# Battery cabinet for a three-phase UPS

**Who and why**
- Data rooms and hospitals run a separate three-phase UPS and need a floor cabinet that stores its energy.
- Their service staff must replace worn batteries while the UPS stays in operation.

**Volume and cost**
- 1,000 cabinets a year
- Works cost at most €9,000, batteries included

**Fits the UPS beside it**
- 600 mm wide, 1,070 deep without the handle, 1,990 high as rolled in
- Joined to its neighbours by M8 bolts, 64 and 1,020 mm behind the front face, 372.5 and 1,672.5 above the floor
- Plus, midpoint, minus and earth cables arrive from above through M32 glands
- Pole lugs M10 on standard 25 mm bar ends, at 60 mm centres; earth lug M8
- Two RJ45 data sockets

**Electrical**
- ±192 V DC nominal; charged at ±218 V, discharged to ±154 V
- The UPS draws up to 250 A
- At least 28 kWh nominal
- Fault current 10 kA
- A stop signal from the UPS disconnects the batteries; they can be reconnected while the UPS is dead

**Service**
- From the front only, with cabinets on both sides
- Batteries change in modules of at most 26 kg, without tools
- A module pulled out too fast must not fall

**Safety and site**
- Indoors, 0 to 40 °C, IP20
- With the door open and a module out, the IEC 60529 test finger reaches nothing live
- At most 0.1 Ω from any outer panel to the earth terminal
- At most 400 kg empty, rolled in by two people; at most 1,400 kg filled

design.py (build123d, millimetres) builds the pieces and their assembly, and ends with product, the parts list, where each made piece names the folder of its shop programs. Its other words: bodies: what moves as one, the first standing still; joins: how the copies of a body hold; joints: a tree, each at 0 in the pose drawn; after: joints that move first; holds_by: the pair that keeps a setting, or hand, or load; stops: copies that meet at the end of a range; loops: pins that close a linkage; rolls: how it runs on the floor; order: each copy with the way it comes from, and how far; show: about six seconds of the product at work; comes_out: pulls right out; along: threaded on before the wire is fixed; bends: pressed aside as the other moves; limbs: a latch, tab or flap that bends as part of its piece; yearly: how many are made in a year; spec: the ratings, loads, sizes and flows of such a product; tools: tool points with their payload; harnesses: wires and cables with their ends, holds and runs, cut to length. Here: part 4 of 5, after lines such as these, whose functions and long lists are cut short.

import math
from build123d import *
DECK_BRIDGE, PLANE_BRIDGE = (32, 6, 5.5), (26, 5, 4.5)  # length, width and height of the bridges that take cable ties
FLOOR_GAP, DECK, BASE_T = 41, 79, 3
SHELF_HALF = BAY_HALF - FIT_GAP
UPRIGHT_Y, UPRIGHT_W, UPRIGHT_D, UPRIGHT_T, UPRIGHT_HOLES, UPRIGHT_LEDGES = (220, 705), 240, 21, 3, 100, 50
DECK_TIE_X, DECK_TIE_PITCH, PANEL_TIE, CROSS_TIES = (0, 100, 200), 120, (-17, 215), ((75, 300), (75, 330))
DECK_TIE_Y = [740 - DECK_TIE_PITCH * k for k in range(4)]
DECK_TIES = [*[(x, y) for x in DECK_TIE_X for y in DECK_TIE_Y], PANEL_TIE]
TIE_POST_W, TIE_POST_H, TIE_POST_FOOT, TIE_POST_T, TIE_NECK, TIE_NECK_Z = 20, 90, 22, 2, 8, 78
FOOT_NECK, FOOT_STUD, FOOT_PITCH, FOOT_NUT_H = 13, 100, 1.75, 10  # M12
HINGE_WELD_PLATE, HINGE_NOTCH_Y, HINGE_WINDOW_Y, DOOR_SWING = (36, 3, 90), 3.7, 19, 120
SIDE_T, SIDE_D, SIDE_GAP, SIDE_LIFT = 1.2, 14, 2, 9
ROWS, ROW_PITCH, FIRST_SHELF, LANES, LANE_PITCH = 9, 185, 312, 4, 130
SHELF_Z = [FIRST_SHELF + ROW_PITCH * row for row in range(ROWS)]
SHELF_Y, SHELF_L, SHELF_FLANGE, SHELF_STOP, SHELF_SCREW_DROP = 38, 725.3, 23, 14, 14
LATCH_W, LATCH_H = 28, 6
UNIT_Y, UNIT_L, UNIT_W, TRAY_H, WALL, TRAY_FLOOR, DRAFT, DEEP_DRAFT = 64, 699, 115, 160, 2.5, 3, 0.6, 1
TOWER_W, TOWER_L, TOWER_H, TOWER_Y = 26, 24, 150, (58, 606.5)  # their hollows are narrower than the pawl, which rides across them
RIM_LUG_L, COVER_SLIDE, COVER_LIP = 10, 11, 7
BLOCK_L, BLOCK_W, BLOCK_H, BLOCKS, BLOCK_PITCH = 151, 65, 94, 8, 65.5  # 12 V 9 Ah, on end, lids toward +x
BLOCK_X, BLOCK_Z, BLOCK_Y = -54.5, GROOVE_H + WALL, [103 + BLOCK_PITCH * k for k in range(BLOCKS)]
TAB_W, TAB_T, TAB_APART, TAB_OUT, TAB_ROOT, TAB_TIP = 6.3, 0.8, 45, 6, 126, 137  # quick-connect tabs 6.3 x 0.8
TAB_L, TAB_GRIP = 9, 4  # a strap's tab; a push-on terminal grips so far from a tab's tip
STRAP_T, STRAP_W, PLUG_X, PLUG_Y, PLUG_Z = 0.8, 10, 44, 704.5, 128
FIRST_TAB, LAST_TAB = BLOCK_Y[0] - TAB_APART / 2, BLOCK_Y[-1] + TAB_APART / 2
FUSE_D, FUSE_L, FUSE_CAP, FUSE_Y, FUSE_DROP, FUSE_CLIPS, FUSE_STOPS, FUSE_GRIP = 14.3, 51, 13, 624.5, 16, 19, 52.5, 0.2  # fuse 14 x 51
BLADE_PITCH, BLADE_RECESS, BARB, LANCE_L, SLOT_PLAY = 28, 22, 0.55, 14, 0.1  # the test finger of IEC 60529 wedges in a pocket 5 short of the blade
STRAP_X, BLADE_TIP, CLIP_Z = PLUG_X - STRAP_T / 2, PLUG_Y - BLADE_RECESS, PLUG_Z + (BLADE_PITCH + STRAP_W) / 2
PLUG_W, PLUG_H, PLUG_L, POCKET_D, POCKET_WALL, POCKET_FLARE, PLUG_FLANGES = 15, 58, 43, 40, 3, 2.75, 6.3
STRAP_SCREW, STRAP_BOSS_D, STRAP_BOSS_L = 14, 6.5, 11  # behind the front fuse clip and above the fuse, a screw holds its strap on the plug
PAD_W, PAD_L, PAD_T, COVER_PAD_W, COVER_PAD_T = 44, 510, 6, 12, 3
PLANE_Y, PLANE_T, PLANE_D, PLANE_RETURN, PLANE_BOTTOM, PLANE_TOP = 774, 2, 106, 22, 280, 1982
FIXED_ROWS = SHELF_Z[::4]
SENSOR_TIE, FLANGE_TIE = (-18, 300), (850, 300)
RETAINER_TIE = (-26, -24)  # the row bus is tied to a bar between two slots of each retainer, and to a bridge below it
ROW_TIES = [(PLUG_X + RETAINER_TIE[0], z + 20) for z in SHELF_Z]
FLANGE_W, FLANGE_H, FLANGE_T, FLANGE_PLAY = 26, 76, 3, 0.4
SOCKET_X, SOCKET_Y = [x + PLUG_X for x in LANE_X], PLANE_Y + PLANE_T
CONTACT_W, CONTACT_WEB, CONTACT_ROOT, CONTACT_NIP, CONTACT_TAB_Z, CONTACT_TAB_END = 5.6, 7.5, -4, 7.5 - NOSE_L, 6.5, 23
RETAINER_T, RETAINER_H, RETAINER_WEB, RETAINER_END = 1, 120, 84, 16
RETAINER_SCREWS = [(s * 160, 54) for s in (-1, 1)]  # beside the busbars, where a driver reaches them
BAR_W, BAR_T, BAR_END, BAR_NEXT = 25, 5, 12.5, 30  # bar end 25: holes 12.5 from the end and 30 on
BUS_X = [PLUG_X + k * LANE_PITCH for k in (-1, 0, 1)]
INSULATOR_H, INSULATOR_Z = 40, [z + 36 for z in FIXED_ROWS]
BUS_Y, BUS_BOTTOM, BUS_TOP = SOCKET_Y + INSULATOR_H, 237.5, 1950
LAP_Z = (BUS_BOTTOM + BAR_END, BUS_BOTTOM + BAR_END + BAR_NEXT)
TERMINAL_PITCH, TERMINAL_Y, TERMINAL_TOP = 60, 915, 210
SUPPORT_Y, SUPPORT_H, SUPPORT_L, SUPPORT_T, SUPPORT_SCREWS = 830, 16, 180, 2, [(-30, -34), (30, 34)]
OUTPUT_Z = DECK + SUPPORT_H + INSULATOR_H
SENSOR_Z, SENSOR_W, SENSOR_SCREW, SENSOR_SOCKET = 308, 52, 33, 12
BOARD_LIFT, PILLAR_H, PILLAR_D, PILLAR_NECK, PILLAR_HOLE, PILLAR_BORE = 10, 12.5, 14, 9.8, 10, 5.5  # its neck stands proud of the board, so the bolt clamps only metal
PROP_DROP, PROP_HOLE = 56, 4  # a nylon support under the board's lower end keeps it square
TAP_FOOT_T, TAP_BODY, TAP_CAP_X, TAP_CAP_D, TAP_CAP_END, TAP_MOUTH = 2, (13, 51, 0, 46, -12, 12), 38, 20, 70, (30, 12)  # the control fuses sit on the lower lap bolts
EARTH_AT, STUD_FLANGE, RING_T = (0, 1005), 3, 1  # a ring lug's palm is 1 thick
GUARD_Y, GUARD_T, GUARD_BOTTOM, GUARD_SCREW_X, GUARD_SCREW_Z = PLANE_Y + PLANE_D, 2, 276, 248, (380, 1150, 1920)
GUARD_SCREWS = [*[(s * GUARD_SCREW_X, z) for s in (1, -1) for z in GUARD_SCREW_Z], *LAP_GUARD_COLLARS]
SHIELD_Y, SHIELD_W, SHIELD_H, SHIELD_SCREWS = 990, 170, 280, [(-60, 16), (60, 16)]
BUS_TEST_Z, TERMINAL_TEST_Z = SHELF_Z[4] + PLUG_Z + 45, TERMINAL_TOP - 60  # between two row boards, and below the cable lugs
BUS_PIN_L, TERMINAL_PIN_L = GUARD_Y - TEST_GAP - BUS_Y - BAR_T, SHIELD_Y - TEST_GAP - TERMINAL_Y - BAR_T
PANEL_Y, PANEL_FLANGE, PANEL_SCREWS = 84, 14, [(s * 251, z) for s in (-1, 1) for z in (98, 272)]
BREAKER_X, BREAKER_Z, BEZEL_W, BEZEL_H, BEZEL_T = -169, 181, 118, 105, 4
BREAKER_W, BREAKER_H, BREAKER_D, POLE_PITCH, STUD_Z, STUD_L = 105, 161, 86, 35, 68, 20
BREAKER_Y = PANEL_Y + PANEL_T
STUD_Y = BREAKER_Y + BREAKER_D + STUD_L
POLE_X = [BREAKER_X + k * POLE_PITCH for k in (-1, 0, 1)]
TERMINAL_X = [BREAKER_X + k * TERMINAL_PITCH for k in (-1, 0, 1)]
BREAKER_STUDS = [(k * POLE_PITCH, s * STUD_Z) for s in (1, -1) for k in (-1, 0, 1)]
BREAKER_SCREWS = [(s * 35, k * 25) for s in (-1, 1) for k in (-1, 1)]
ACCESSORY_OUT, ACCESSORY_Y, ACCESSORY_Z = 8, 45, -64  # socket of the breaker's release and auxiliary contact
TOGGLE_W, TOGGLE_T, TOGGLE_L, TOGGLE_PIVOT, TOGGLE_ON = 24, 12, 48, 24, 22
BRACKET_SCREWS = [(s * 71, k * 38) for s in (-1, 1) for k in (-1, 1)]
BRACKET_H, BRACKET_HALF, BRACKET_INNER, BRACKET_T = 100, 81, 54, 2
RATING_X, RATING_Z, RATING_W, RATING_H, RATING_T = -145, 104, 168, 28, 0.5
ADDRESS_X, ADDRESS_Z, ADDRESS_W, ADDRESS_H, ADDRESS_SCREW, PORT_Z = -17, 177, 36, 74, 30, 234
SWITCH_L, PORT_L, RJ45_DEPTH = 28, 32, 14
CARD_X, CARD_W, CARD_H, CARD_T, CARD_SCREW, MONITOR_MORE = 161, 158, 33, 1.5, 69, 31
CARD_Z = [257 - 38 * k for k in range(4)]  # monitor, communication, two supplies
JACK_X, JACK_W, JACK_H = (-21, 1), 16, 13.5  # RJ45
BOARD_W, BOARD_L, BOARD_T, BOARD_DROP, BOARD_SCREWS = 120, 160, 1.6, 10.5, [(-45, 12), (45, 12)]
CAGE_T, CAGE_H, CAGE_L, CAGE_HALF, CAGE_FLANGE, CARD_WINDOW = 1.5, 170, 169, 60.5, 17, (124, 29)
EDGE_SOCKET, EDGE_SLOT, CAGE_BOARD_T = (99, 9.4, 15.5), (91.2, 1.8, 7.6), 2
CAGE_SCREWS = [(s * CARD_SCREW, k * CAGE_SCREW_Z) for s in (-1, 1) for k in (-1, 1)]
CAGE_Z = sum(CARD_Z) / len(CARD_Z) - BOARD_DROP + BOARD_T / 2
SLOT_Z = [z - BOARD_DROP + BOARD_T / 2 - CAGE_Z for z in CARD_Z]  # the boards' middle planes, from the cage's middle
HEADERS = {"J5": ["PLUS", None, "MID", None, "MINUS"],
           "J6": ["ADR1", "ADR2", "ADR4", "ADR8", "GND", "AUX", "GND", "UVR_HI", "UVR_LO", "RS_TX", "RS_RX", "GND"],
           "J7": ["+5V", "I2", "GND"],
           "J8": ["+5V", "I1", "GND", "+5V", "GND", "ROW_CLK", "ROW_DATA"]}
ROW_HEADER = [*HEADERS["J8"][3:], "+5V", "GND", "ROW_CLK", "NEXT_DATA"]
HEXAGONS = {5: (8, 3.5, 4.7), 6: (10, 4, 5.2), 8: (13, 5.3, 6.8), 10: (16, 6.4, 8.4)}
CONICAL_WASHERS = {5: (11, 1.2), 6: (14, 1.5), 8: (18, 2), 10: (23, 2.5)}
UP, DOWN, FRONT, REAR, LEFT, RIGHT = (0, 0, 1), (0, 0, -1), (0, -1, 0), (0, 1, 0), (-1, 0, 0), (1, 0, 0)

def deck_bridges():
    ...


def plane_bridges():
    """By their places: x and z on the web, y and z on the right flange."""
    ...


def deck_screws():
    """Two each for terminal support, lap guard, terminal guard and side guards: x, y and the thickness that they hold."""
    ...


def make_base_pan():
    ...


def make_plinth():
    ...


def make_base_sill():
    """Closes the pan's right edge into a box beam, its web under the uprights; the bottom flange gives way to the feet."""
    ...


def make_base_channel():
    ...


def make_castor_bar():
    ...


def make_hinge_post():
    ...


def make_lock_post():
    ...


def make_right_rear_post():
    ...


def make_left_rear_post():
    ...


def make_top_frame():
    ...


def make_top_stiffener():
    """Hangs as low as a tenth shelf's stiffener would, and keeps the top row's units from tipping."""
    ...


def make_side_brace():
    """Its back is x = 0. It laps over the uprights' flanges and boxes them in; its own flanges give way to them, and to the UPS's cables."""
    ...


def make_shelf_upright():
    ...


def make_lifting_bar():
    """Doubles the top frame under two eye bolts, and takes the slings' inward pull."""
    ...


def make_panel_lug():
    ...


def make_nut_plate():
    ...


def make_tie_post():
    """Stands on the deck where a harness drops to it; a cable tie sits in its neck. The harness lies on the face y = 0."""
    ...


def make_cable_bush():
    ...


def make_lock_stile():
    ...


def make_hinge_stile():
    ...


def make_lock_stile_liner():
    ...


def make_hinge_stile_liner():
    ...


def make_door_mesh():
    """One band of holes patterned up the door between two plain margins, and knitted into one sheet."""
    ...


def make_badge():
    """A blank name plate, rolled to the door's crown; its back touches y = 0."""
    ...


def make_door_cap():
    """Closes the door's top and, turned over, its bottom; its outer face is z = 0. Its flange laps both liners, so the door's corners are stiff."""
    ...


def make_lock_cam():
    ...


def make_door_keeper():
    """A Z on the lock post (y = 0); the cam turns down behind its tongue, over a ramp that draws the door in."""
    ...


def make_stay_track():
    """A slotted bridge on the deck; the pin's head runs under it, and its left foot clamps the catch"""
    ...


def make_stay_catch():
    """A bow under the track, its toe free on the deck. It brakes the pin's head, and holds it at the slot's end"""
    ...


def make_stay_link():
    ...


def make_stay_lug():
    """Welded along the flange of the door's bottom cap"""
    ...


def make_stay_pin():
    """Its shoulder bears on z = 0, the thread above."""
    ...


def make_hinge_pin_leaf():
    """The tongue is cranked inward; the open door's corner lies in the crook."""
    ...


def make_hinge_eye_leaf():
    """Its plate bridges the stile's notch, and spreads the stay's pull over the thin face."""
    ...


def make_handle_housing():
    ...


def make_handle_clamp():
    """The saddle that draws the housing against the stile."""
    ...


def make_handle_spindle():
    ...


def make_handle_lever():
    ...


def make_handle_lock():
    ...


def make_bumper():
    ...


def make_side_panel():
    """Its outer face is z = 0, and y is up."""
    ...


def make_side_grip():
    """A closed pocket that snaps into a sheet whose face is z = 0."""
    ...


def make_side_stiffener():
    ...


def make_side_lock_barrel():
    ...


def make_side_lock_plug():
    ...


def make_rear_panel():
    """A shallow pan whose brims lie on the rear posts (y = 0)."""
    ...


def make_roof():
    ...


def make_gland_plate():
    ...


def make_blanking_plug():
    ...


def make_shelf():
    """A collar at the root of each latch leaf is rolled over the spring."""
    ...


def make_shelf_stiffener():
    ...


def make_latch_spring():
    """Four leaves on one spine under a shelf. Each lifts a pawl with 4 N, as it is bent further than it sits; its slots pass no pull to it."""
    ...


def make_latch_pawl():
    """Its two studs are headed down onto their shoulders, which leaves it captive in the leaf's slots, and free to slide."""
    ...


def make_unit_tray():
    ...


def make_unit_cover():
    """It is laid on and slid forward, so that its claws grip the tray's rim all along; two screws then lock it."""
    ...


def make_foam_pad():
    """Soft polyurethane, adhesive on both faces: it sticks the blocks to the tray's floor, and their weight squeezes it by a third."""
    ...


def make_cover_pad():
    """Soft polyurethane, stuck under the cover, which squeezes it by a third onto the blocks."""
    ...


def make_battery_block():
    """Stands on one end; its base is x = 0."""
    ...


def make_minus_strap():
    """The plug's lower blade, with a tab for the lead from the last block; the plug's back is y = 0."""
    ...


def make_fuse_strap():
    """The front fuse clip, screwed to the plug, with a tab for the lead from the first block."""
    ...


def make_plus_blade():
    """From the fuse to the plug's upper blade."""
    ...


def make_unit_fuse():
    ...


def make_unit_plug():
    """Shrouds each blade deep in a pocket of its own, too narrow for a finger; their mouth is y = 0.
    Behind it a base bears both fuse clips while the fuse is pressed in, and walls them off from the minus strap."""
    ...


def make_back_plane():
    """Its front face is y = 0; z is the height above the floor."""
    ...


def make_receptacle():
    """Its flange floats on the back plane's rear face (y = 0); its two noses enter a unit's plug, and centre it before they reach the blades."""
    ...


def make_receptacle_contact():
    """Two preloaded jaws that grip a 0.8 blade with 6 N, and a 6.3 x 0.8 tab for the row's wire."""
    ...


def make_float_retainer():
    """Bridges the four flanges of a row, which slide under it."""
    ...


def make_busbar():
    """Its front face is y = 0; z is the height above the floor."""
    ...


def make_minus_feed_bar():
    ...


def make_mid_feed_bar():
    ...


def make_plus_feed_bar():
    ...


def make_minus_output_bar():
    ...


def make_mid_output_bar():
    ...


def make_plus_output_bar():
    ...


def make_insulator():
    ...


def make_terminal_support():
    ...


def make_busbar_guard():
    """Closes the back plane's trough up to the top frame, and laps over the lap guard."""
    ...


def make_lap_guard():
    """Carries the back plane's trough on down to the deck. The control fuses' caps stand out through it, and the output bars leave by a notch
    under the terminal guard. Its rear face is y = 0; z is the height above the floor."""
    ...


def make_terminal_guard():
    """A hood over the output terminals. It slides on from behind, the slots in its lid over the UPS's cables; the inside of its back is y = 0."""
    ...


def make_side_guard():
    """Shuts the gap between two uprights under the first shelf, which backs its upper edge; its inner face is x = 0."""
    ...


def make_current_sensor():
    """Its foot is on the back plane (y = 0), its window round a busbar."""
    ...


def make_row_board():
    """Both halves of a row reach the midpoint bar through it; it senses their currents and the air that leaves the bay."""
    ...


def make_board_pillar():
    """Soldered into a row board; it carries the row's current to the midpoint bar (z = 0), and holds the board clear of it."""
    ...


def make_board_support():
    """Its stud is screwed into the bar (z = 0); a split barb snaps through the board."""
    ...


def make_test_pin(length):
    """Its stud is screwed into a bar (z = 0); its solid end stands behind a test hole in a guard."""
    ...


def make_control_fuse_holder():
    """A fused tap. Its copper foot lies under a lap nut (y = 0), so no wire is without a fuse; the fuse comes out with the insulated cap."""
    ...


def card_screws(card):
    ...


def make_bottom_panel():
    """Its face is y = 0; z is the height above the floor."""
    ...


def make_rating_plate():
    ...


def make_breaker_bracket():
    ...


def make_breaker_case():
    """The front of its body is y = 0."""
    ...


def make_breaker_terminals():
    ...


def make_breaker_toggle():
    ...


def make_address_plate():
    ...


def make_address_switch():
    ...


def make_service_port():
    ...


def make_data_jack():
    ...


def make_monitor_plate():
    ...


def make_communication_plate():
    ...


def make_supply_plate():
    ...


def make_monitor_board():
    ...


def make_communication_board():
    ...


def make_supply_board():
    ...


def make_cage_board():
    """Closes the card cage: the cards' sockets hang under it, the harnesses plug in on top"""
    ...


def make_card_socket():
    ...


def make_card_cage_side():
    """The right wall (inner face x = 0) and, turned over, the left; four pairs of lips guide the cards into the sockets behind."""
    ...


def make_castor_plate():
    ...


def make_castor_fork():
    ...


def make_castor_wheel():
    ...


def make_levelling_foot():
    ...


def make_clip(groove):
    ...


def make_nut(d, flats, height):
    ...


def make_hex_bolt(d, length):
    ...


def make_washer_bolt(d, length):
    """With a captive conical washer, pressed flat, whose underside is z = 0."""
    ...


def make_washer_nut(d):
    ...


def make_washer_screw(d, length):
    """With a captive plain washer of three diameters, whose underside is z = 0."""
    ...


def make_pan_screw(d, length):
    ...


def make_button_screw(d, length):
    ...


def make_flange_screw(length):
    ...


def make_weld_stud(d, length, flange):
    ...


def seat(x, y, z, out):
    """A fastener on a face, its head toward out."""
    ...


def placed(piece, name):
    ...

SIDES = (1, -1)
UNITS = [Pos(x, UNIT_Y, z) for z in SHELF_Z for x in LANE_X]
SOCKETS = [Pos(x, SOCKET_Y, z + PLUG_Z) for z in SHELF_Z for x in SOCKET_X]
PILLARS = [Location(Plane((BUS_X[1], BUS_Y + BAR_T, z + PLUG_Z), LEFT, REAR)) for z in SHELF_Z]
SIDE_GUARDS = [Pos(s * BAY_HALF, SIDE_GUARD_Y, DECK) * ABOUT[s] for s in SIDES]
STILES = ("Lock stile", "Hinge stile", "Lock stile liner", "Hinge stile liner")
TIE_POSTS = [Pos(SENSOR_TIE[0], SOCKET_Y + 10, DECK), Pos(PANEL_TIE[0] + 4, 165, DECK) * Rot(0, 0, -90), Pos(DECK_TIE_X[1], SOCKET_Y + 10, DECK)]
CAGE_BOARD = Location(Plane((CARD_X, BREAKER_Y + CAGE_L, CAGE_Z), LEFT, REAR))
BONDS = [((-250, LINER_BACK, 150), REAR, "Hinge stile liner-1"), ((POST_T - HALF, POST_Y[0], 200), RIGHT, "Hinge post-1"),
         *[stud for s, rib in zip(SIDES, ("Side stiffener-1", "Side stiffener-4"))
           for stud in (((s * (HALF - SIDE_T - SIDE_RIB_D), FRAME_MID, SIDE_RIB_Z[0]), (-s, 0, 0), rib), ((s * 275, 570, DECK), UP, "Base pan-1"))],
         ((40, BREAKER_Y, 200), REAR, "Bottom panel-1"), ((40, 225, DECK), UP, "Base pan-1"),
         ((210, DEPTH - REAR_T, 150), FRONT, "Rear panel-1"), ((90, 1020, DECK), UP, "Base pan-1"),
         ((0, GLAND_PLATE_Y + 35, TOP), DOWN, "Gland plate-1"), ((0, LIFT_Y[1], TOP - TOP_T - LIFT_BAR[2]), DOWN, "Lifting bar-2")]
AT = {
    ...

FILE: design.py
    "Strap screw": [unit * seat(STRAP_X, FUSE_Y - FUSE_CLIPS + STRAP_SCREW, CLIP_Z + STRAP_W / 2, LEFT) for unit in UNITS],
    "Plus blade": [unit * Pos(STRAP_X, FUSE_Y + FUSE_CLIPS, CLIP_Z) for unit in UNITS],
    "Unit fuse": [unit * seat(STRAP_X - FUSE_D / 2 + FUSE_GRIP, FUSE_Y, CLIP_Z - FUSE_DROP + FUSE_GRIP, REAR) for unit in UNITS],
    "Unit plug": [unit * Pos(PLUG_X, PLUG_Y, PLUG_Z) for unit in UNITS],
    "Unit cover": [unit * Pos(0, 0, TRAY_H) for unit in UNITS],
    "Cover pad": [unit * Pos(0, 0, TRAY_H - COVER_PAD_T) for unit in UNITS],
    "Foam pad": [unit * Pos(0, 0, TRAY_FLOOR) for unit in UNITS],
    "Cover screw": [unit * Pos(0, y, TRAY_H + WALL) for unit in UNITS for y in TOWER_Y],

    "Back plane": [Pos(0, PLANE_Y, 0)],
    "Back plane screw": [seat(s * (SHELF_HALF - PLANE_T), UPRIGHT_Y[1] + UPRIGHT_HOLES, z - SHELF_SCREW_DROP, (-s, 0, 0)) for s in SIDES for z in FIXED_ROWS],
    "Receptacle": SOCKETS,
    "Receptacle contact": [socket * Rot(0, turn, 0) * Pos(0, 0, BLADE_PITCH / 2) for socket in SOCKETS for turn in (180, 0)],
    "Float retainer": [Pos(PLUG_X, SOCKET_Y, z + PLUG_Z) for z in SHELF_Z],
    "Retainer screw": [seat(PLUG_X + u, SOCKET_Y + RETAINER_T, z + PLUG_Z + v, REAR) for z in SHELF_Z for u, v in RETAINER_SCREWS],
    "Busbar insulator": [seat(x, SOCKET_Y, z, REAR) for x in BUS_X for z in INSULATOR_Z],
    "Insulator bolt": [seat(x, PLANE_Y, z, FRONT) for x in BUS_X for z in INSULATOR_Z],
    "Busbar": [Pos(x, BUS_Y, 0) for x in BUS_X],
    "Busbar bolt": [seat(x, BUS_Y + BAR_T, z, REAR) for x in BUS_X for z in INSULATOR_Z],
    "Lug bolt": [seat(x, BUS_Y + BAR_T + RING_T, z + PLUG_Z, REAR) for z in SHELF_Z for x in BUS_X[::2]],
    "Current sensor": [Pos(x, SOCKET_Y, SENSOR_Z) for x in BUS_X[::2]],
    "Sensor screw": [seat(x + s * SENSOR_SCREW, SOCKET_Y + 3, SENSOR_Z, REAR) for x in BUS_X[::2] for s in SIDES],
    "Board pillar": PILLARS,
    "Row board": [pillar * Pos(0, 0, BOARD_LIFT) for pillar in PILLARS],
    "Pillar bolt": [pillar * Pos(0, 0, PILLAR_H) for pillar in PILLARS],
    "Board support": [pillar * Pos(0, -PROP_DROP, 0) for pillar in PILLARS],
    "Busbar test pin": [seat(x, BUS_Y + BAR_T, BUS_TEST_Z, REAR) for x in BUS_X],
    **{name: [Pos(0, GUARD_Y, 0)] for name in ("Busbar guard", "Lap guard")},
    "Side guard": SIDE_GUARDS,
    "Guard screw": [seat(x, GUARD_Y + GUARD_T, z, REAR) for x, z in GUARD_SCREWS],

    **{f"{pole} {kind} bar": [Pos(x, STUD_Y, 0)] for kind in ("feed", "output") for pole, x in zip(("Minus", "Mid", "Plus"), POLE_X)},
    "Lap bolt": [seat(x, BUS_Y, z, FRONT) for x in BUS_X for z in LAP_Z],
    "Control fuse holder": [Pos(x, BUS_Y + 2 * BAR_T, LAP_Z[0]) for x in BUS_X],
    "Lap nut": [seat(x, BUS_Y + 2 * BAR_T + held, z, REAR) for x in BUS_X for z, held in zip(LAP_Z, (TAP_FOOT_T, 0))],
    "Pole bolt": [seat(BREAKER_X + x, STUD_Y + BAR_T, BREAKER_Z + z, REAR) for x, z in BREAKER_STUDS],
    "Terminal support": [Pos(BREAKER_X, SUPPORT_Y, DECK)],
    "Terminal insulator": [Pos(x, SUPPORT_Y, DECK + SUPPORT_H) for x in TERMINAL_X],
    "Support bolt": [seat(x, SUPPORT_Y, DECK + SUPPORT_H - SUPPORT_T, DOWN) for x in TERMINAL_X],
    "Output bar bolt": [Pos(x, SUPPORT_Y, OUTPUT_Z + BAR_T) for x in TERMINAL_X],
    "Terminal bolt": [seat(x, TERMINAL_Y, TERMINAL_TOP - BAR_END, FRONT) for x in TERMINAL_X],
    "Terminal nut": [seat(x, TERMINAL_Y + BAR_T, TERMINAL_TOP - BAR_END, REAR) for x in TERMINAL_X],
    "Terminal test pin": [seat(x, TERMINAL_Y + BAR_T, TERMINAL_TEST_Z, REAR) for x in TERMINAL_X],
    "Terminal guard": [Pos(BREAKER_X, SHIELD_Y, DECK)],
    "Deck screw": [Pos(x, y, DECK + held) for x, y, held in deck_screws()],

    "Bottom panel": [Pos(0, PANEL_Y, 0)],
    "Panel screw": [seat(x, PANEL_Y, z, FRONT) for x, z in PANEL_SCREWS],
    "Rating plate": [Pos(RATING_X, PANEL_Y, RATING_Z)],
    "Card cage side": [Pos(CARD_X + s * CAGE_HALF, BREAKER_Y, CAGE_Z) * Rot(0, 90 - 90 * s, 0) for s in SIDES],
    "Cage board": [CAGE_BOARD],
    "Card socket": [CAGE_BOARD * Pos(0, z) for z in SLOT_Z],
    "Cage screw": [CAGE_BOARD * Pos(x, z, CAGE_BOARD_T) for x, z in CAGE_SCREWS],
    "Breaker bracket": [Pos(BREAKER_X, BREAKER_Y, BREAKER_Z)],
    "Bracket screw": [seat(BREAKER_X + x, PANEL_Y, BREAKER_Z + z, FRONT) for x, z in BRACKET_SCREWS],
    "Breaker case": [Pos(BREAKER_X, BREAKER_Y, BREAKER_Z)],
    "Breaker terminals": [Pos(BREAKER_X, BREAKER_Y, BREAKER_Z)],
    "Breaker toggle": [Pos(BREAKER_X, BREAKER_Y + TOGGLE_PIVOT, BREAKER_Z) * Rot(-TOGGLE_ON, 0, 0)],
    "Breaker screw": [seat(BREAKER_X + x, BREAKER_Y + BREAKER_D + BRACKET_T, BREAKER_Z + z, REAR) for x, z in BREAKER_SCREWS],
    "Address plate": [Pos(ADDRESS_X, PANEL_Y, ADDRESS_Z)],
    "Address switch": [Pos(ADDRESS_X, PANEL_Y - CARD_T, ADDRESS_Z)],
    "Service port": [Pos(ADDRESS_X, PANEL_Y, PORT_Z)],
    **{f"{card} plate": [Pos(CARD_X, PANEL_Y, z) for z in slots] for card, slots in (("Monitor", CARD_Z[:1]), ("Communication", CARD_Z[1:2]), ("Supply", CARD_Z[2:]))},
    **{f"{card} board": [Pos(CARD_X, BREAKER_Y, z - BOARD_DROP) for z in slots] for card, slots in (("Monitor", CARD_Z[:1]), ("Communication", CARD_Z[1:2]), ("Supply", CARD_Z[2:]))},
    "Data jack": [Pos(CARD_X + x, PANEL_Y - 2, CARD_Z[1] - BOARD_DROP + BOARD_T) for x in JACK_X],
    "Board screw": [Pos(CARD_X + x, BREAKER_Y + y, z - BOARD_DROP + BOARD_T) for z in CARD_Z for x, y in BOARD_SCREWS],
    "Card screw": [seat(CARD_X + x, PANEL_Y - CARD_T, z, FRONT) for card, z in enumerate(CARD_Z) for x in card_screws(card)]
    + [seat(ADDRESS_X, PANEL_Y - CARD_T, ADDRESS_Z + s * ADDRESS_SCREW, FRONT) for s in SIDES],
}

if __name__ == "__main__":
    assembly = Compound(children=[
        *placed(make_base_pan(), "Base pan"),  # Base pan
        *placed(make_plinth(), "Plinth"),  # Plinth
        *placed(make_base_sill(), "Base sill"),  # Base sill
        *placed(make_base_channel(), "Base channel"),  # Base channel
        *placed(make_castor_bar(), "Castor bar"),  # Castor bar
        *placed(make_nut(12, 19, FOOT_NUT_H), "Foot nut"),  # Foot nut
        *placed(make_hinge_post(), "Hinge post"),  # Hinge post
        *placed(make_lock_post(), "Lock post"),  # Lock post
        *placed(make_right_rear_post(), "Right rear post"),  # Right rear post
        *placed(make_left_rear_post(), "Left rear post"),  # Left rear post
        *placed(make_side_brace(), "Side brace"),  # Side brace
        *placed(make_shelf_upright(), "Shelf upright"),  # Shelf upright
        *placed(make_top_frame(), "Top frame"),  # Top frame
        *placed(make_top_stiffener(), "Top stiffener"),  # Top stiffener
        *placed(make_lifting_bar(), "Lifting bar"),  # Lifting bar
        *placed(make_panel_lug(), "Panel lug"),  # Panel lug
        *placed(make_nut_plate(), "Nut plate"),  # Nut plate
        *placed(make_tie_post(), "Tie post"),  # Tie post
        *placed(make_cable_bush(), "Cable bush"),  # Cable bush
        *placed(make_weld_stud(8, 25, 22), "Earth stud"),  # Earth stud
        *placed(make_washer_nut(8), "Earth nut"),  # Earth nut
        *placed(make_weld_stud(6, 15, 14), "Bond stud"),  # Bond stud
        *placed(make_washer_nut(6), "Bond nut"),  # Bond nut
        *placed(make_castor_plate(), "Castor plate"),  # Castor plate
        *placed(make_castor_fork(), "Castor fork"),  # Castor fork
        *placed(make_castor_wheel(), "Castor wheel"),  # Castor wheel
        *placed(make_hex_bolt(8, 12), "Castor bolt"),  # Castor bolt
        *placed(make_levelling_foot(), "Levelling foot"),  # Levelling foot
        *placed(make_clip(9), "Foot clip"),  # Foot clip
        *placed(make_door_mesh(), "Door mesh"),  # Door mesh
        *placed(make_lock_stile(), "Lock stile"),  # Lock stile
        *placed(make_hinge_stile(), "Hinge stile"),  # Hinge stile
        *placed(make_lock_stile_liner(), "Lock stile liner"),  # Lock stile liner
        *placed(make_hinge_stile_liner(), "Hinge stile liner"),  # Hinge stile liner
        *placed(make_door_cap(), "Door cap"),  # Door cap
        *placed(make_badge(), "Badge"),  # Badge
        *placed(make_hinge_eye_leaf(), "Hinge eye leaf"),  # Hinge eye leaf
        *placed(make_hinge_pin_leaf(), "Hinge pin leaf"),  # Hinge pin leaf
        *placed(make_clip(5), "Hinge clip"),  # Hinge clip
        *placed(make_button_screw(5, 16), "Hinge screw"),  # Hinge screw
        *placed(make_handle_housing(), "Handle housing"),  # Handle housing
        *placed(make_handle_clamp(), "Handle clamp"),  # Handle clamp
        *placed(make_handle_spindle(), "Handle spindle"),  # Handle spindle
        *placed(make_handle_lever(), "Handle lever"),  # Handle lever
        *placed(make_handle_lock(), "Handle lock"),  # Handle lock
        *placed(make_pan_screw(4, 10), "Handle screw"),  # Handle screw
        *placed(make_lock_cam(), "Lock cam"),  # Lock cam
        *placed(make_flange_screw(8), "Cam screw"),  # Cam screw
        *placed(make_door_keeper(), "Door keeper"),  # Door keeper
        *placed(make_button_screw(5, 12), "Keeper screw"),  # Keeper screw
        *placed(make_bumper(), "Door bumper"),  # Door bumper
        *placed(make_stay_lug(), "Stay lug"),  # Stay lug
        *placed(make_stay_link(), "Stay link"),  # Stay link
        *placed(make_stay_pin(), "Stay pin"),  # Stay pin
        *placed(make_stay_track(), "Stay track"),  # Stay track
        *placed(make_stay_catch(), "Stay catch"),  # Stay catch
        *placed(make_button_screw(5, 8), "Track screw"),  # Track screw
        *placed(make_side_panel(), "Side panel"),  # Side panel
        *placed(make_side_grip(), "Side grip"),  # Side grip
        *placed(make_side_stiffener(), "Side stiffener"),  # Side stiffener
        *placed(make_side_lock_barrel(), "Side lock barrel"),  # Side lock barrel
        *placed(make_side_lock_plug(), "Side lock plug"),  # Side lock plug
        *placed(make_nut(19, 22, 3), "Side lock nut"),  # Side lock nut
        *placed(make_rear_panel(), "Rear panel"),  # Rear panel
        *placed(make_flange_screw(6), "Rear screw"),  # Rear screw
        *placed(make_roof(), "Roof"),  # Roof
        *placed(make_gland_plate(), "Gland plate"),  # Gland plate
        *placed(make_flange_screw(6), "Roof screw"),  # Roof screw
        *placed(make_blanking_plug(), "Blanking plug"),  # Blanking plug
        *placed(make_shelf(), "Shelf"),  # Shelf
        *placed(make_shelf_stiffener(), "Shelf stiffener"),  # Shelf stiffener
        *placed(make_latch_spring(), "Latch spring"),  # Latch spring
        *placed(make_latch_pawl(), "Latch pawl"),  # Latch pawl
        *placed(make_button_screw(6, 8), "Shelf screw"),  # Shelf screw

        *placed(make_unit_tray(), "Unit tray"),  # Unit tray
        *placed(make_battery_block(), "Battery block"),  # Battery block
        *placed(make_minus_strap(), "Minus strap"),  # Minus strap
        *placed(make_fuse_strap(), "Fuse strap"),  # Fuse strap
        *placed(make_pan_screw(2.9, 9.5), "Strap screw"),  # Strap screw
        *placed(make_plus_blade(), "Plus blade"),  # Plus blade
        *placed(make_unit_fuse(), "Unit fuse"),  # Unit fuse
        *placed(make_unit_plug(), "Unit plug"),  # Unit plug
        *placed(make_unit_cover(), "Unit cover"),  # Unit cover
        *placed(make_foam_pad(), "Foam pad"),  # Foam pad
        *placed(make_cover_pad(), "Cover pad"),  # Cover pad
        *placed(make_pan_screw(3.5, 13), "Cover screw"),  # Cover screw
        *placed(make_back_plane(), "Back plane"),  # Back plane
        *placed(make_button_screw(6, 8), "Back plane screw"),  # Back plane screw
        *placed(make_receptacle(), "Receptacle"),  # Receptacle
        *placed(make_receptacle_contact(), "Receptacle contact"),  # Receptacle contact
        *placed(make_float_retainer(), "Float retainer"),  # Float retainer
        *placed(make_pan_screw(4, 6), "Retainer screw"),  # Retainer screw
        *placed(make_insulator(), "Busbar insulator"),  # Busbar insulator
        *placed(make_hex_bolt(8, 12), "Insulator bolt"),  # Insulator bolt
        *placed(make_busbar(), "Busbar"),  # Busbar
        *placed(make_washer_bolt(8, 16), "Busbar bolt"),  # Busbar bolt
        *placed(make_washer_bolt(5, 10), "Lug bolt"),  # Lug bolt
        *placed(make_current_sensor(), "Current sensor"),  # Current sensor
        *placed(make_pan_screw(4, 8), "Sensor screw"),  # Sensor screw
        *placed(make_row_board(), "Row board"),  # Row board
        *placed(make_board_pillar(), "Board pillar"),  # Board pillar
        *placed(make_washer_bolt(5, 20), "Pillar bolt"),  # Pillar bolt
        *placed(make_board_support(), "Board support"),  # Board support
        *placed(make_test_pin(BUS_PIN_L), "Busbar test pin"),  # Busbar test pin
        *placed(make_busbar_guard(), "Busbar guard"),  # Busbar guard
        *placed(make_washer_screw(4, 8), "Guard screw"),  # Guard screw
        *placed(make_minus_feed_bar(), "Minus feed bar"),  # Minus feed bar
        *placed(make_mid_feed_bar(), "Mid feed bar"),  # Mid feed bar
        *placed(make_plus_feed_bar(), "Plus feed bar"),  # Plus feed bar
        *placed(make_minus_output_bar(), "Minus output bar"),  # Minus output bar
        *placed(make_mid_output_bar(), "Mid output bar"),  # Mid output bar
        *placed(make_plus_output_bar(), "Plus output bar"),  # Plus output bar
        *placed(make_hex_bolt(8, 25), "Lap bolt"),  # Lap bolt
        *placed(make_washer_nut(8), "Lap nut"),  # Lap nut
        *placed(make_washer_bolt(8, 20), "Pole bolt"),  # Pole bolt
        *placed(make_terminal_support(), "Terminal support"),  # Terminal support
        *placed(make_insulator(), "Terminal insulator"),  # Terminal insulator
        *placed(make_hex_bolt(8, 12), "Support bolt"),  # Support bolt
        *placed(make_washer_bolt(8, 20), "Output bar bolt"),  # Output bar bolt
        *placed(make_hex_bolt(10, 25), "Terminal bolt"),  # Terminal bolt
        *placed(make_washer_nut(10), "Terminal nut"),  # Terminal nut
        *placed(make_test_pin(TERMINAL_PIN_L), "Terminal test pin"),  # Terminal test pin
        *placed(make_terminal_guard(), "Terminal guard"),  # Terminal guard
        *placed(make_lap_guard(), "Lap guard"),  # Lap guard
        *placed(make_side_guard(), "Side guard"),  # Side guard
        *placed(make_control_fuse_holder(), "Control fuse holder"),  # Control fuse holder
        *placed(make_flange_screw(6), "Deck screw"),  # Deck screw
        *placed(make_bottom_panel(), "Bottom panel"),  # Bottom panel
        *placed(make_button_screw(5, 8), "Panel screw"),  # Panel screw
        *placed(make_rating_plate(), "Rating plate"),  # Rating plate
        *placed(make_card_cage_side(), "Card cage side"),  # Card cage side
        *placed(make_cage_board(), "Cage board"),  # Cage board
        *placed(make_card_socket(), "Card socket"),  # Card socket
        *placed(make_pan_screw(3, 6), "Cage screw"),  # Cage screw
        *placed(make_breaker_bracket(), "Breaker bracket"),  # Breaker bracket
        *placed(make_button_screw(5, 8), "Bracket screw"),  # Bracket screw
        *placed(make_breaker_case(), "Breaker case"),  # Breaker case
        *placed(make_breaker_terminals(), "Breaker terminals"),  # Breaker terminals
        *placed(make_breaker_toggle(), "Breaker toggle"),  # Breaker toggle
        *placed(make_button_screw(5, 10), "Breaker screw"),  # Breaker screw
        *placed(make_address_plate(), "Address plate"),  # Address plate
        *placed(make_address_switch(), "Address switch"),  # Address switch
        *placed(make_service_port(), "Service port"),  # Service port
        *placed(make_monitor_plate(), "Monitor plate"),  # Monitor plate
        *placed(make_communication_plate(), "Communication plate"),  # Communication plate
        *placed(make_supply_plate(), "Supply plate"),  # Supply plate
        *placed(make_monitor_board(), "Monitor board"),  # Monitor board
        *placed(make_communication_board(), "Communication board"),  # Communication board
        *placed(make_supply_board(), "Supply board"),  # Supply board
        *placed(make_data_jack(), "Data jack"),  # Data jack
        *placed(make_pan_screw(3, 5), "Board screw"),  # Board screw
        *placed(make_pan_screw(4, 6), "Card screw"),  # Card screw
    ])


# ---------------------------------------------------------------- product

def one(piece, index=0):
    return f"{piece}-{index + 1}"


def every(*pieces):
    return [one(piece, k) for piece in pieces for k in range(len(AT[piece]))]


def share(piece, index, parts):
    """The copies of a piece that belong to one of so many like groups."""
    count = len(AT[piece]) // parts
    return every(piece)[index * count:(index + 1) * count]


def made(material, finish, *names, **more):
    return {name: {"folder": name.lower().replace(" ", "_"), "material": material, "finish": finish, **more} for name in names}


def standard(size, *names):
    return {name: {"bought": size, "finish": "zinc steel"} for name in names}


def bought(name, material, finish, grams, *threads):
    return {"bought": name, "material": material, "finish": finish, "grams": grams, **({"threads": list(threads)} if threads else {})}


def thread(d, start, end, male=False):
    return {"male": male, "d": d, "pitch": {4: 0.7, 5: 0.8, 6: 1, 8: 1.25, 10: 1.5, 12: FOOT_PITCH, 19: 1}[d], "from": list(start), "to": list(end)}


def washer_bolt(d, length, grams):
    return bought(f"hexagon bolt M{d} x {length}, 8.8, with captive conical spring washer DIN 6908", "steel", "zinc steel", grams,
                  thread(d, (0, 0, 0), (0, 0, CONICAL_WASHERS[d][1] - length), True))


def flange_screw(length, grams, kind):
    return bought(f"flanged button head screw M5 x {length}, 10.9, {kind}", "steel", "zinc steel", grams, thread(5, (0, 0, 0), (0, 0, -length), True))


def washer_nut(d, grams):
    return bought(f"hexagon nut M{d}, class 8, with captive conical spring washer", "steel", "zinc steel", grams, thread(d, (0, 0, 0), (0, 0, CONICAL_WASHERS[d][1] + HEXAGONS[d][2])))


def put(copies, way=None, travel=30, **more):
    return {"put": [copies] if isinstance(copies, str) else copies, **({"from": list(way), "travel": travel} if way else {}), **more}


def group(name, *steps):
    return {"group": name, "steps": list(steps)}


def joined(kind, copies, *others):
    return [[copy, other, kind] for copy in copies for other in others]


BLACK = "#2b2b2d paint"
CASTOR = "low heavy-duty swivel castor, top plate 72 x 72, 50 x 30 cast nylon, 450 kg"
HINGE = "concealed lift-off pin hinge 8 mm, 120 degrees, weld-on eye, cranked screw-on pin leaf"
SWING_HANDLE = "swing handle 144 x 26 with key lock and sprung catch, 90 degree turn, 8 mm square drive"
CAM_LOCK = "side panel cam lock, barrel 19 x 16, 18 long, 90 degree turn, 8 mm square drive"
BREAKER = "moulded-case DC breaker 3-pole 250 A 500 V DC 20 kA, rear terminals, 24 V undervoltage release, auxiliary contact"
INSULATOR = bought("busbar insulator 40 high M8", "BMC with brass inserts", "red plastic", 79.2, thread(8, (0, 0, 40), (0, 0, 26)), thread(8, (0, 0, 0), (0, 0, 14)))
POSTS = ("Lock post", "Hinge post", "Right rear post", "Left rear post")
POLES = ("Minus", "Mid", "Plus")
RATED_AMPS = 250
ROW_AMPS = RATED_AMPS / (ROWS - 1)  # while one row is being changed
POLE_COLOURS, ROW_WIRE, LEAD_L, MID_LEAD_L, JUMPER_L = ("black", "blue", "red"), "6 mm2 silicone 600 V", 76, 84, 178
UNIT_WIRE, LINK_L, LINK_LOOP, MINUS_LEAD_L, LEAD_TAPES = "4 mm2 silicone 600 V", 118, 14, 104, [160 + 123 * k for k in range(4)]
TAP_WIRE, TAP_AMPS, SIGNAL_WIRE, SENSOR_WIRE, ROW_BUS_AMPS = "0.75 mm2 600 V", 0.2, "AWG24", "AWG24 600 V", 0.3
UNIT_COUNT = ROWS * LANES
UNIT_PIECES = ("Unit tray", "Battery block", "Minus strap", "Fuse strap", "Strap screw", "Plus blade", "Unit fuse", "Unit plug", "Unit cover", "Foam pad", "Cover pad", "Cover screw")
CARDS = [("Monitor", 0), ("Communication", 0), ("Supply", 0), ("Supply", 1)]
DOOR = [*every("Door mesh", *STILES, "Door cap", "Badge", "Hinge eye leaf", "Stay lug", "Handle housing", "Handle clamp", "Handle screw"), "Bond stud-1", "Bond nut-1"]
UNLATCHED = {"key": 90, "lever": 35, "handle": 90}
OPEN = {**UNLATCHED, "door": DOOR_SWING}


def bonds_on(copy, piece="Bond stud"):
    return [one(piece, k) for k, (*_, on) in enumerate(BONDS) if on == copy]


def bonded(copy, inward):
    """A panel, its earth stud and the stud's nut."""
    return put(copy), put(bonds_on(copy), inward), put(bonds_on(copy, "Bond nut"), inward)


def unit_joins(u):
    return [*joined("clamp", [one("Fuse strap", u), one("Plus blade", u)], one("Unit fuse", u)),
            *joined("snap", [one("Minus strap", u), one("Plus blade", u)], one("Unit plug", u)),
            *joined("glue", [one("Unit tray", u), *share("Battery block", u, UNIT_COUNT)], one("Foam pad", u)), [one("Cover pad", u), one("Unit cover", u), "glue"]]


def unit_steps(u):
    return [group(f"unit {u + 1}",
                  put(one("Unit tray", u)), put(one("Foam pad", u), UP, 180), put(share("Battery block", u, UNIT_COUNT), UP, 180),
                  group(f"plug {u + 1}", put(one("Unit plug", u)), put([one("Minus strap", u), one("Plus blade", u)], FRONT),
                        put(one("Fuse strap", u), LEFT), put(one("Strap screw", u), LEFT)),
                  put(f"@plug {u + 1}", UP, 80), put(one("Unit fuse", u), path=[[0, 0, 11], [-3, 0, 0], [0, 0, 40]]),
                  group(f"cover {u + 1}", put(one("Unit cover", u)), put(one("Cover pad", u), DOWN)),
                  put(f"@cover {u + 1}", path=[[0, COVER_SLIDE, 0], [0, 0, 30]]), put(share("Cover screw", u, UNIT_COUNT), UP)),
            put(f"@unit {u + 1}", FRONT, 800, aside={one("Latch pawl", u): (0, 0, -LATCH_H)})]  # it presses the pawl down as it rides in


def shelf_steps(row):
    screws = share("Shelf screw", row, ROWS)
    return [group(f"shelf {row + 1}", put(one("Shelf", row)), put(share("Shelf stiffener", row, ROWS), DOWN),
                  group(f"latches {row + 1}", put(one("Latch spring", row)), put(share("Latch pawl", row, ROWS), DOWN)), put(f"@latches {row + 1}", DOWN)),
            put(f"@shelf {row + 1}", FRONT, 800), *[put(pair, path=[[-30 * s, 0, 0], [0, 0, -20], [0, -650, 0]]) for s, pair in zip(SIDES, (screws[:2], screws[2:]))]]


def card_steps(slot):
    card, k = CARDS[slot]
    jacks = [put(every("Data jack"), UP)] if card == "Communication" else []
    return [group(f"card {slot + 1}", put(one(f"{card} board", k)), *jacks, put(one(f"{card} plate", k), FRONT), put(share("Board screw", slot, len(CARDS)), UP)),
            put(f"@card {slot + 1}", FRONT, 250)]


def side_steps(k):
    s = SIDES[k]
    out, inward = (s, 0, 0), (-s, 0, 0)
    return [group(f"side {k + 1}", put(one("Side panel", k)), put(share("Side stiffener", k, 2), inward), put(one("Bond stud", 2 + 2 * k), inward),
                  put(one("Bond nut", 2 + 2 * k), inward), put([one("Side lock barrel", k), one("Side lock plug", k)], out), put(one("Side lock nut", k), inward),
                  put(share("Side grip", k, 2), out)),
            put(f"@side {k + 1}", path=[[0, 0, SIDE_LIFT], [s * 60, 0, 0]]),
            *[put(one(piece, k + 1), path=[[-s * 100, 0, 0], [0, -600, 0]]) for piece in ("Lock cam", "Cam screw")]]


def contact_end(row, lane, blade):
    """A push-on terminal on the tab of a receptacle's lower (-1) or upper (+1) contact."""
    at = [SOCKET_X[lane] + blade * (CONTACT_W - STRAP_T) / 2, SOCKET_Y + CONTACT_TAB_END - 5, SHELF_Z[row] + PLUG_Z + blade * (BLADE_PITCH / 2 + CONTACT_TAB_Z + TAB_W / 2)]
    return {"on": one("Receptacle contact", 2 * (row * LANES + lane) + (blade > 0)), "by": "spade 6.3", "at": at, "out": REAR}


def lead(name, ends, run, wire, **more):
    return {"name": name, "ends": dict(zip("ab", ends)), "runs": [["a", *run, "b"]], "wires": [[wire[0], "a.1", "b.1", *wire[1:]]], **more}


def unit_harnesses(u):
    """Flexible leads with insulated push-on terminals, laid before the fuse goes in. Seven links, each in a slack loop, put the blocks in series;
    the plus lead is taped along the tray's wall to the fuse, and the minus lead runs under the fuse's base."""
    def point(*at):
        return list(UNITS[u].position + at)

    def flag(block, side):
        """On a block's front (-1) or rear (+1) tab; the wire leaves toward the block's middle."""
        return {"on": one("Battery block", u * BLOCKS + block), "by": "flag 6.3", "at": point(x, BLOCK_Y[block] + side * TAB_APART / 2, z), "out": [0, -side, 0]}

    x, z, after = BLOCK_X + BLOCK_H + TAB_OUT - TAB_T / 2, BLOCK_Z + TAB_TIP - TAB_GRIP, f"@plug {u + 1}"
    fuse = {"on": one("Fuse strap", u), "by": "flag 6.3", "at": point(PLUG_X, FUSE_Y - FUSE_CLIPS, CLIP_Z + TAB_L - TAB_GRIP), "out": FRONT}
    minus = {"on": one("Minus strap", u), "by": "spade 6.3", "at": point(PLUG_X, PLUG_Y - PLUG_L - STRAP_W - TAB_L + TAB_GRIP, PLUG_Z - BLADE_PITCH / 2), "out": FRONT}
    tapes = {f"tape {k + 1}": {"by": "tape", "on": one("Unit tray", u), "at": point(UNIT_W / 2 - WALL, y, CLIP_Z + 2), "along": REAR} for k, y in enumerate(LEAD_TAPES)}
    links = [lead(f"Unit {u + 1} link {k + 1}", (flag(k, 1), flag(k + 1, -1)),
                  [LINK_L, point(x, y + 5, z - LINK_LOOP), point(x, y + BLOCK_PITCH / 2, z - 2 * LINK_LOOP), point(x, y + BLOCK_PITCH - 5, z - LINK_LOOP)],
                  (f"Unit {u + 1} link {k + 1}", f"{UNIT_WIRE} grey", ROW_AMPS), after=after) for k, y in enumerate(BLOCK_Y[:-1])]
    return [*links,
            lead(f"Unit {u + 1} plus lead", (flag(0, -1), fuse), [79, *straight(tapes, LEAD_TAPES[1] - LEAD_TAPES[0]), 75], (f"Unit {u + 1} plus", f"{UNIT_WIRE} red", ROW_AMPS),
                 after=after, holds=tapes),
            lead(f"Unit {u + 1} minus lead", (flag(BLOCKS - 1, 1), minus), [MINUS_LEAD_L, point(x, BLOCK_Y[-1] + 5, z - LINK_LOOP), point(x, LAST_TAB, z - 2 * LINK_LOOP)],
                 (f"Unit {u + 1} minus", f"{UNIT_WIRE} black", ROW_AMPS), after=after)]


def row_harnesses(row):
    """Each half of a row: a lead from the outer bar, a jumper that puts two units in series, and a lead to the row's board."""
    z, harnesses = SHELF_Z[row] + PLUG_Z, []
    for bar, blade, outer, inner, pad_ref, half in ((0, -1, 0, 1, "J2", "LOWER"), (2, 1, 3, 2, "J3", "UPPER")):
        ring = {"on": one("Busbar", bar), "by": "ring M5", "at": [BUS_X[bar], BUS_Y + BAR_T, z], "out": [blade, 0, 0], "row": REAR}
        solder = {"board": one("Row board", row), "ref": pad_ref, "out": REAR}
        harnesses += [lead(f"Row {row + 1} {name}", ends, run, (net, f"{ROW_WIRE} {colour}", ROW_AMPS), after="@back plane") for name, ends, run, net, colour in (
            (f"lead {outer + 1}", (contact_end(row, outer, blade), ring), [LEAD_L], POLES[bar], POLE_COLOURS[bar]),
            (f"jumper {bar + 1}", (contact_end(row, outer, -blade), contact_end(row, inner, blade)), [JUMPER_L, [BUS_X[bar], BUS_Y + 32, z]], f"Row {row + 1} link {bar + 1}", "grey"),
            (f"lead {inner + 1}", (contact_end(row, inner, -blade), solder), [MID_LEAD_L], half, POLE_COLOURS[1]))]
    return harnesses


def bond(name, pair, outs, run, **more):
    ends = [{"on": one("Bond stud", k), "by": "ring M6", "at": list((AT["Bond stud"][k] * Pos(0, 0, STUD_FLANGE)).position), "out": out, "row": BONDS[k][1]}
            for k, out in enumerate(outs, 2 * pair)]
    return lead(name, ends, run, ("PE", "6 mm2 flex green-yellow"), **more)


def tie(piece, bridge, size, bundle, way=1):
    """A cable tie on a bridge of that piece; the bundle lies on top, and runs with or against the bridge's x."""
    top = Plane(AT[piece][0] * bridge.offset(size[2] + bundle / 2).location)
    return {"tie": one(piece), "at": list(top.origin), "along": list(top.x_dir * way)}


def deck_ties(bundle, *places):
    bridge = dict(zip((*DECK_TIES, *CROSS_TIES), deck_bridges()))
    return {f"deck {k + 1}": tie("Base pan", bridge[at], DECK_BRIDGE, bundle, 1 if at in (PANEL_TIE, *CROSS_TIES) else -1) for k, at in enumerate(places)}


def deck_run(column):
    return [(DECK_TIE_X[column], y) for y in DECK_TIE_Y]


def plane_tie(at, bundle, way=-1):
    return tie("Back plane", plane_bridges()[at], PLANE_BRIDGE, bundle, way)


def post_tie(k, bundle):
    return {"tie": one("Tie post", k), "at": list((TIE_POSTS[k] * Pos(0, -bundle / 2, TIE_NECK_Z)).position), "along": DOWN}


def straight(holds, pitch):
    """Holds in a row, with a little slack between them."""
    return [item for hold in holds for item in (pitch + 1, hold)][1:]


def header_wires(ref, first, end, pins, size, colours, amps=0.05):
    """Wires from a header of the cage board, from its pin first on, to those pins of an end."""
    return [[HEADERS[ref][k - 1], f"cage.{k}", f"{end}.{pin}", f"{size} {colour}", amps] for k, (pin, colour) in enumerate(zip(pins, colours), first)]


def fuse_end(pole):
    return {"on": one("Control fuse holder", pole), "by": "ferrule", "at": list(AT["Control fuse holder"][pole].position + (*TAP_MOUTH, TAP_BODY[4])), "out": DOWN}


def sensor_end(k):
    return {"on": one("Current sensor", k), "by": "JST XH 3", "at": [BUS_X[2 * k] + SENSOR_W / 2, SOCKET_Y + SENSOR_SOCKET, SENSOR_Z], "out": RIGHT, "row": UP}


def feed_harness():
    """From the three control fuses, on the batteries' side of the breaker, to the cards."""
    deck = deck_ties(6.5, *deck_run(1))
    return {"name": "Card feed", "after": "Terminal nut-1",
            "ends": {"cage": {"board": "Cage board-1", "ref": "J5"}, **{pole: fuse_end(k) for k, pole in enumerate(POLES)}}, "holds": {"post": post_tie(2, 6.5), **deck},
            "runs": [*[[pole, length, "post"] for pole, length in zip(POLES, (205, 110, 160))],
                     {"via": ["post", 100, *straight(deck, DECK_TIE_PITCH), 138, "cage"], "cover": "sleeve"}],
            "wires": [[pole.upper(), f"{pole}.1", f"cage.{HEADERS['J5'].index(pole.upper()) + 1}", f"{TAP_WIRE} {colour}", TAP_AMPS] for pole, colour in zip(POLES, POLE_COLOURS)]}


def panel_harness():
    ends = {"cage": {"board": "Cage board-1", "ref": "J6"},
            "address": {"on": "Address switch-1", "by": "JST XH 5", "at": [ADDRESS_X, PANEL_Y - CARD_T + SWITCH_L, ADDRESS_Z], "out": REAR, "row": RIGHT},
            "breaker": {"on": "Breaker case-1", "by": "Micro-Fit 2x2", "at": [BREAKER_X + BREAKER_W / 2 + ACCESSORY_OUT, BREAKER_Y + ACCESSORY_Y, BREAKER_Z + ACCESSORY_Z],
                        "out": RIGHT, "row": REAR},
            "port": {"on": "Service port-1", "by": "RJ45", "at": [ADDRESS_X, PANEL_Y + PORT_L, PORT_Z], "out": REAR, "row": RIGHT}}
    return {"name": "Panel harness", "after": "Terminal nut-1", "ends": ends, "holds": {"post": post_tie(1, 7), **deck_ties(7, PANEL_TIE, CROSS_TIES[0])},
            "runs": [{"via": via, "cover": "braid"}
                     for via in (["address", 70, "post", 100, "deck 1"], ["breaker", 140, "deck 1"], ["port", 100, "post"], ["deck 1", 145, "deck 2", 145, "cage"])],
            "wires": [*header_wires("J6", 1, "address", (1, 2, 3, 4, 5), SIGNAL_WIRE, ("brown", "orange", "violet", "grey", "black")),
                      *header_wires("J6", 6, "breaker", (1, 2, 3, 4), SIGNAL_WIRE, ("white", "black", "red", "blue"), 0.16),
                      *header_wires("J6", 10, "port", (3, 6, 4), "AWG26", ("green", "yellow", "black"))]}  # the console pins of an RJ45


def row_bus_harness():
    """Runs down the back plane from one row's board to the next, and gathers the minus bar's sensor."""
    rows = {f"row {row + 1}": {"board": one("Row board", row), "ref": "J1"} for row in range(ROWS)}
    bar = Pos(RETAINER_TIE[0], FLANGE_T + FLANGE_PLAY + RETAINER_T + 5.5 / 2, RETAINER_TIE[1])
    trunk = {**{f"under {row + 1}": plane_tie(at, 5.5) for row, at in enumerate(ROW_TIES)},
             **{f"over {row + 1}": {"tie": one("Float retainer", row), "at": list((at * bar).position), "along": DOWN} for row, at in enumerate(AT["Float retainer"][:-1])}}
    down = [step for row in range(ROWS, 0, -1) for step in (104, f"over {row}", 118, f"row {row}", 82, f"under {row}")][3:]
    deck, colours = deck_ties(7, *deck_run(0), CROSS_TIES[1]), ("red", "black", "yellow", "green")
    chain = [[net if net == ROW_HEADER[k] else f"{net}>{ROW_HEADER[k]}", f"row {row}.{k + 5}", f"row {row + 1}.{k + 1}", f"{SENSOR_WIRE} {colours[k]}", ROW_BUS_AMPS]
             for row in range(1, ROWS) for k, net in enumerate(ROW_HEADER[4:])]
    return {"name": "Row bus", "after": "Terminal nut-1", "ends": {"cage": {"board": "Cage board-1", "ref": "J8"}, "sensor": sensor_end(0), **rows},
            "holds": {**trunk, "plane": plane_tie(SENSOR_TIE, 7), "post": post_tie(0, 7), **deck},
            "runs": [{"via": via, "cover": "twisted"} for via in (
                [*down, 55, "plane", 145, "post", 100, *straight(list(deck)[:-1], DECK_TIE_PITCH), 105, "deck 5", 135, "cage"], ["sensor", 55, "plane"])],
            "wires": [*header_wires("J8", 1, "sensor", (1, 2, 3), SENSOR_WIRE, ("red", "white", "black")),
                      *header_wires("J8", 4, "row 1", (1, 2, 3, 4), SENSOR_WIRE, colours, ROW_BUS_AMPS), *chain]}


def plus_sensor_harness():
    holds = deck_ties(5, *deck_run(2))
    return {"name": "Plus sensor lead", "after": "Terminal nut-1", "ends": {"cage": {"board": "Cage board-1", "ref": "J7"}, "sensor": sensor_end(1)},
            "holds": {"flange": plane_tie(FLANGE_TIE, 5), **holds},
            "runs": [{"via": ["sensor", 100, "flange", 280, *straight(holds, DECK_TIE_PITCH), 125, "cage"], "cover": "twisted"}],
            "wires": header_wires("J7", 1, "sensor", (1, 2, 3), SENSOR_WIRE, ("red", "white", "black"))}


product = {
    "name": "Modular UPS battery cabinet, nine rows",
    "yearly": 1000,
    "pieces": {
        **made("mild steel S235", BLACK, "Base pan", "Base sill", "Base channel", "Castor bar", *POSTS, "Shelf upright", "Top frame", "Lifting bar", "Panel lug", "Nut plate", "Door cap", "Stay lug"),
        **made("mild steel S235", "zinc steel", "Stay link", "Stay track", "Lock cam", "Door keeper"),
        **made("steel DC01", BLACK, "Plinth", "Side brace", "Top stiffener", "Door mesh", *STILES,
               "Side panel", "Side stiffener", "Rear panel", "Roof", "Gland plate", "Bottom panel", "Card cage side", "Address plate", "Monitor plate",
               "Communication plate", "Supply plate", "Tie post"),
        **made("galvanised steel DX51D", "zinc steel", "Shelf", set=True),
        **made("galvanised steel DX51D", "zinc steel", "Shelf stiffener", "Back plane", "Float retainer", "Terminal support", "Breaker bracket", "Lap guard", "Side guard"),
        **made("zinc", "zinc", "Latch pawl", set=True),
        **made("brass C360", "tin", "Board pillar"),
        **made("stainless spring steel 301", "stainless steel", "Latch spring", "Stay catch", flexible=True),
        **made("aluminium 5052-H32", "aluminium", "Rating plate"),
        **made("aluminium 5052-H32", "#141415 paint", "Badge"),
        **made("ABS V0", "#1e1e20 plastic", "Unit tray", "Unit cover"),
        **made("PBT-GF30 V0", "grey plastic", "Unit plug", "Receptacle"),
        **made("foam", "dark grey foam", "Foam pad", "Cover pad"),
        **made("copper CuCr1Zr", "tin", "Minus strap", "Fuse strap", "Plus blade", flexible=True),
        **made("phosphor bronze", "tin", "Receptacle contact", flexible=True),
        **made("copper ETP", "tin", "Busbar"),
        **made("copper ETP", "#c8551e epoxy", *[f"{pole} {kind} bar" for kind in ("feed", "output") for pole in POLES]),  # epoxy over tin; the joints are masked
        **made("PC V0", "clear", "Busbar guard", "Terminal guard"),
        **made("FR4", "green", "Monitor board", "Communication board", "Supply board", "Cage board", "Row board"),
        "Battery block": bought("VRLA lead-acid battery 12 V 9 Ah high rate, 151 x 65 x 94, 6.3 mm tabs", "lead in ABS", "grey plastic", 2700),
        "Unit fuse": bought("fuse 14x51 gR 40 A 500 V DC", "ceramic", "white", 22),
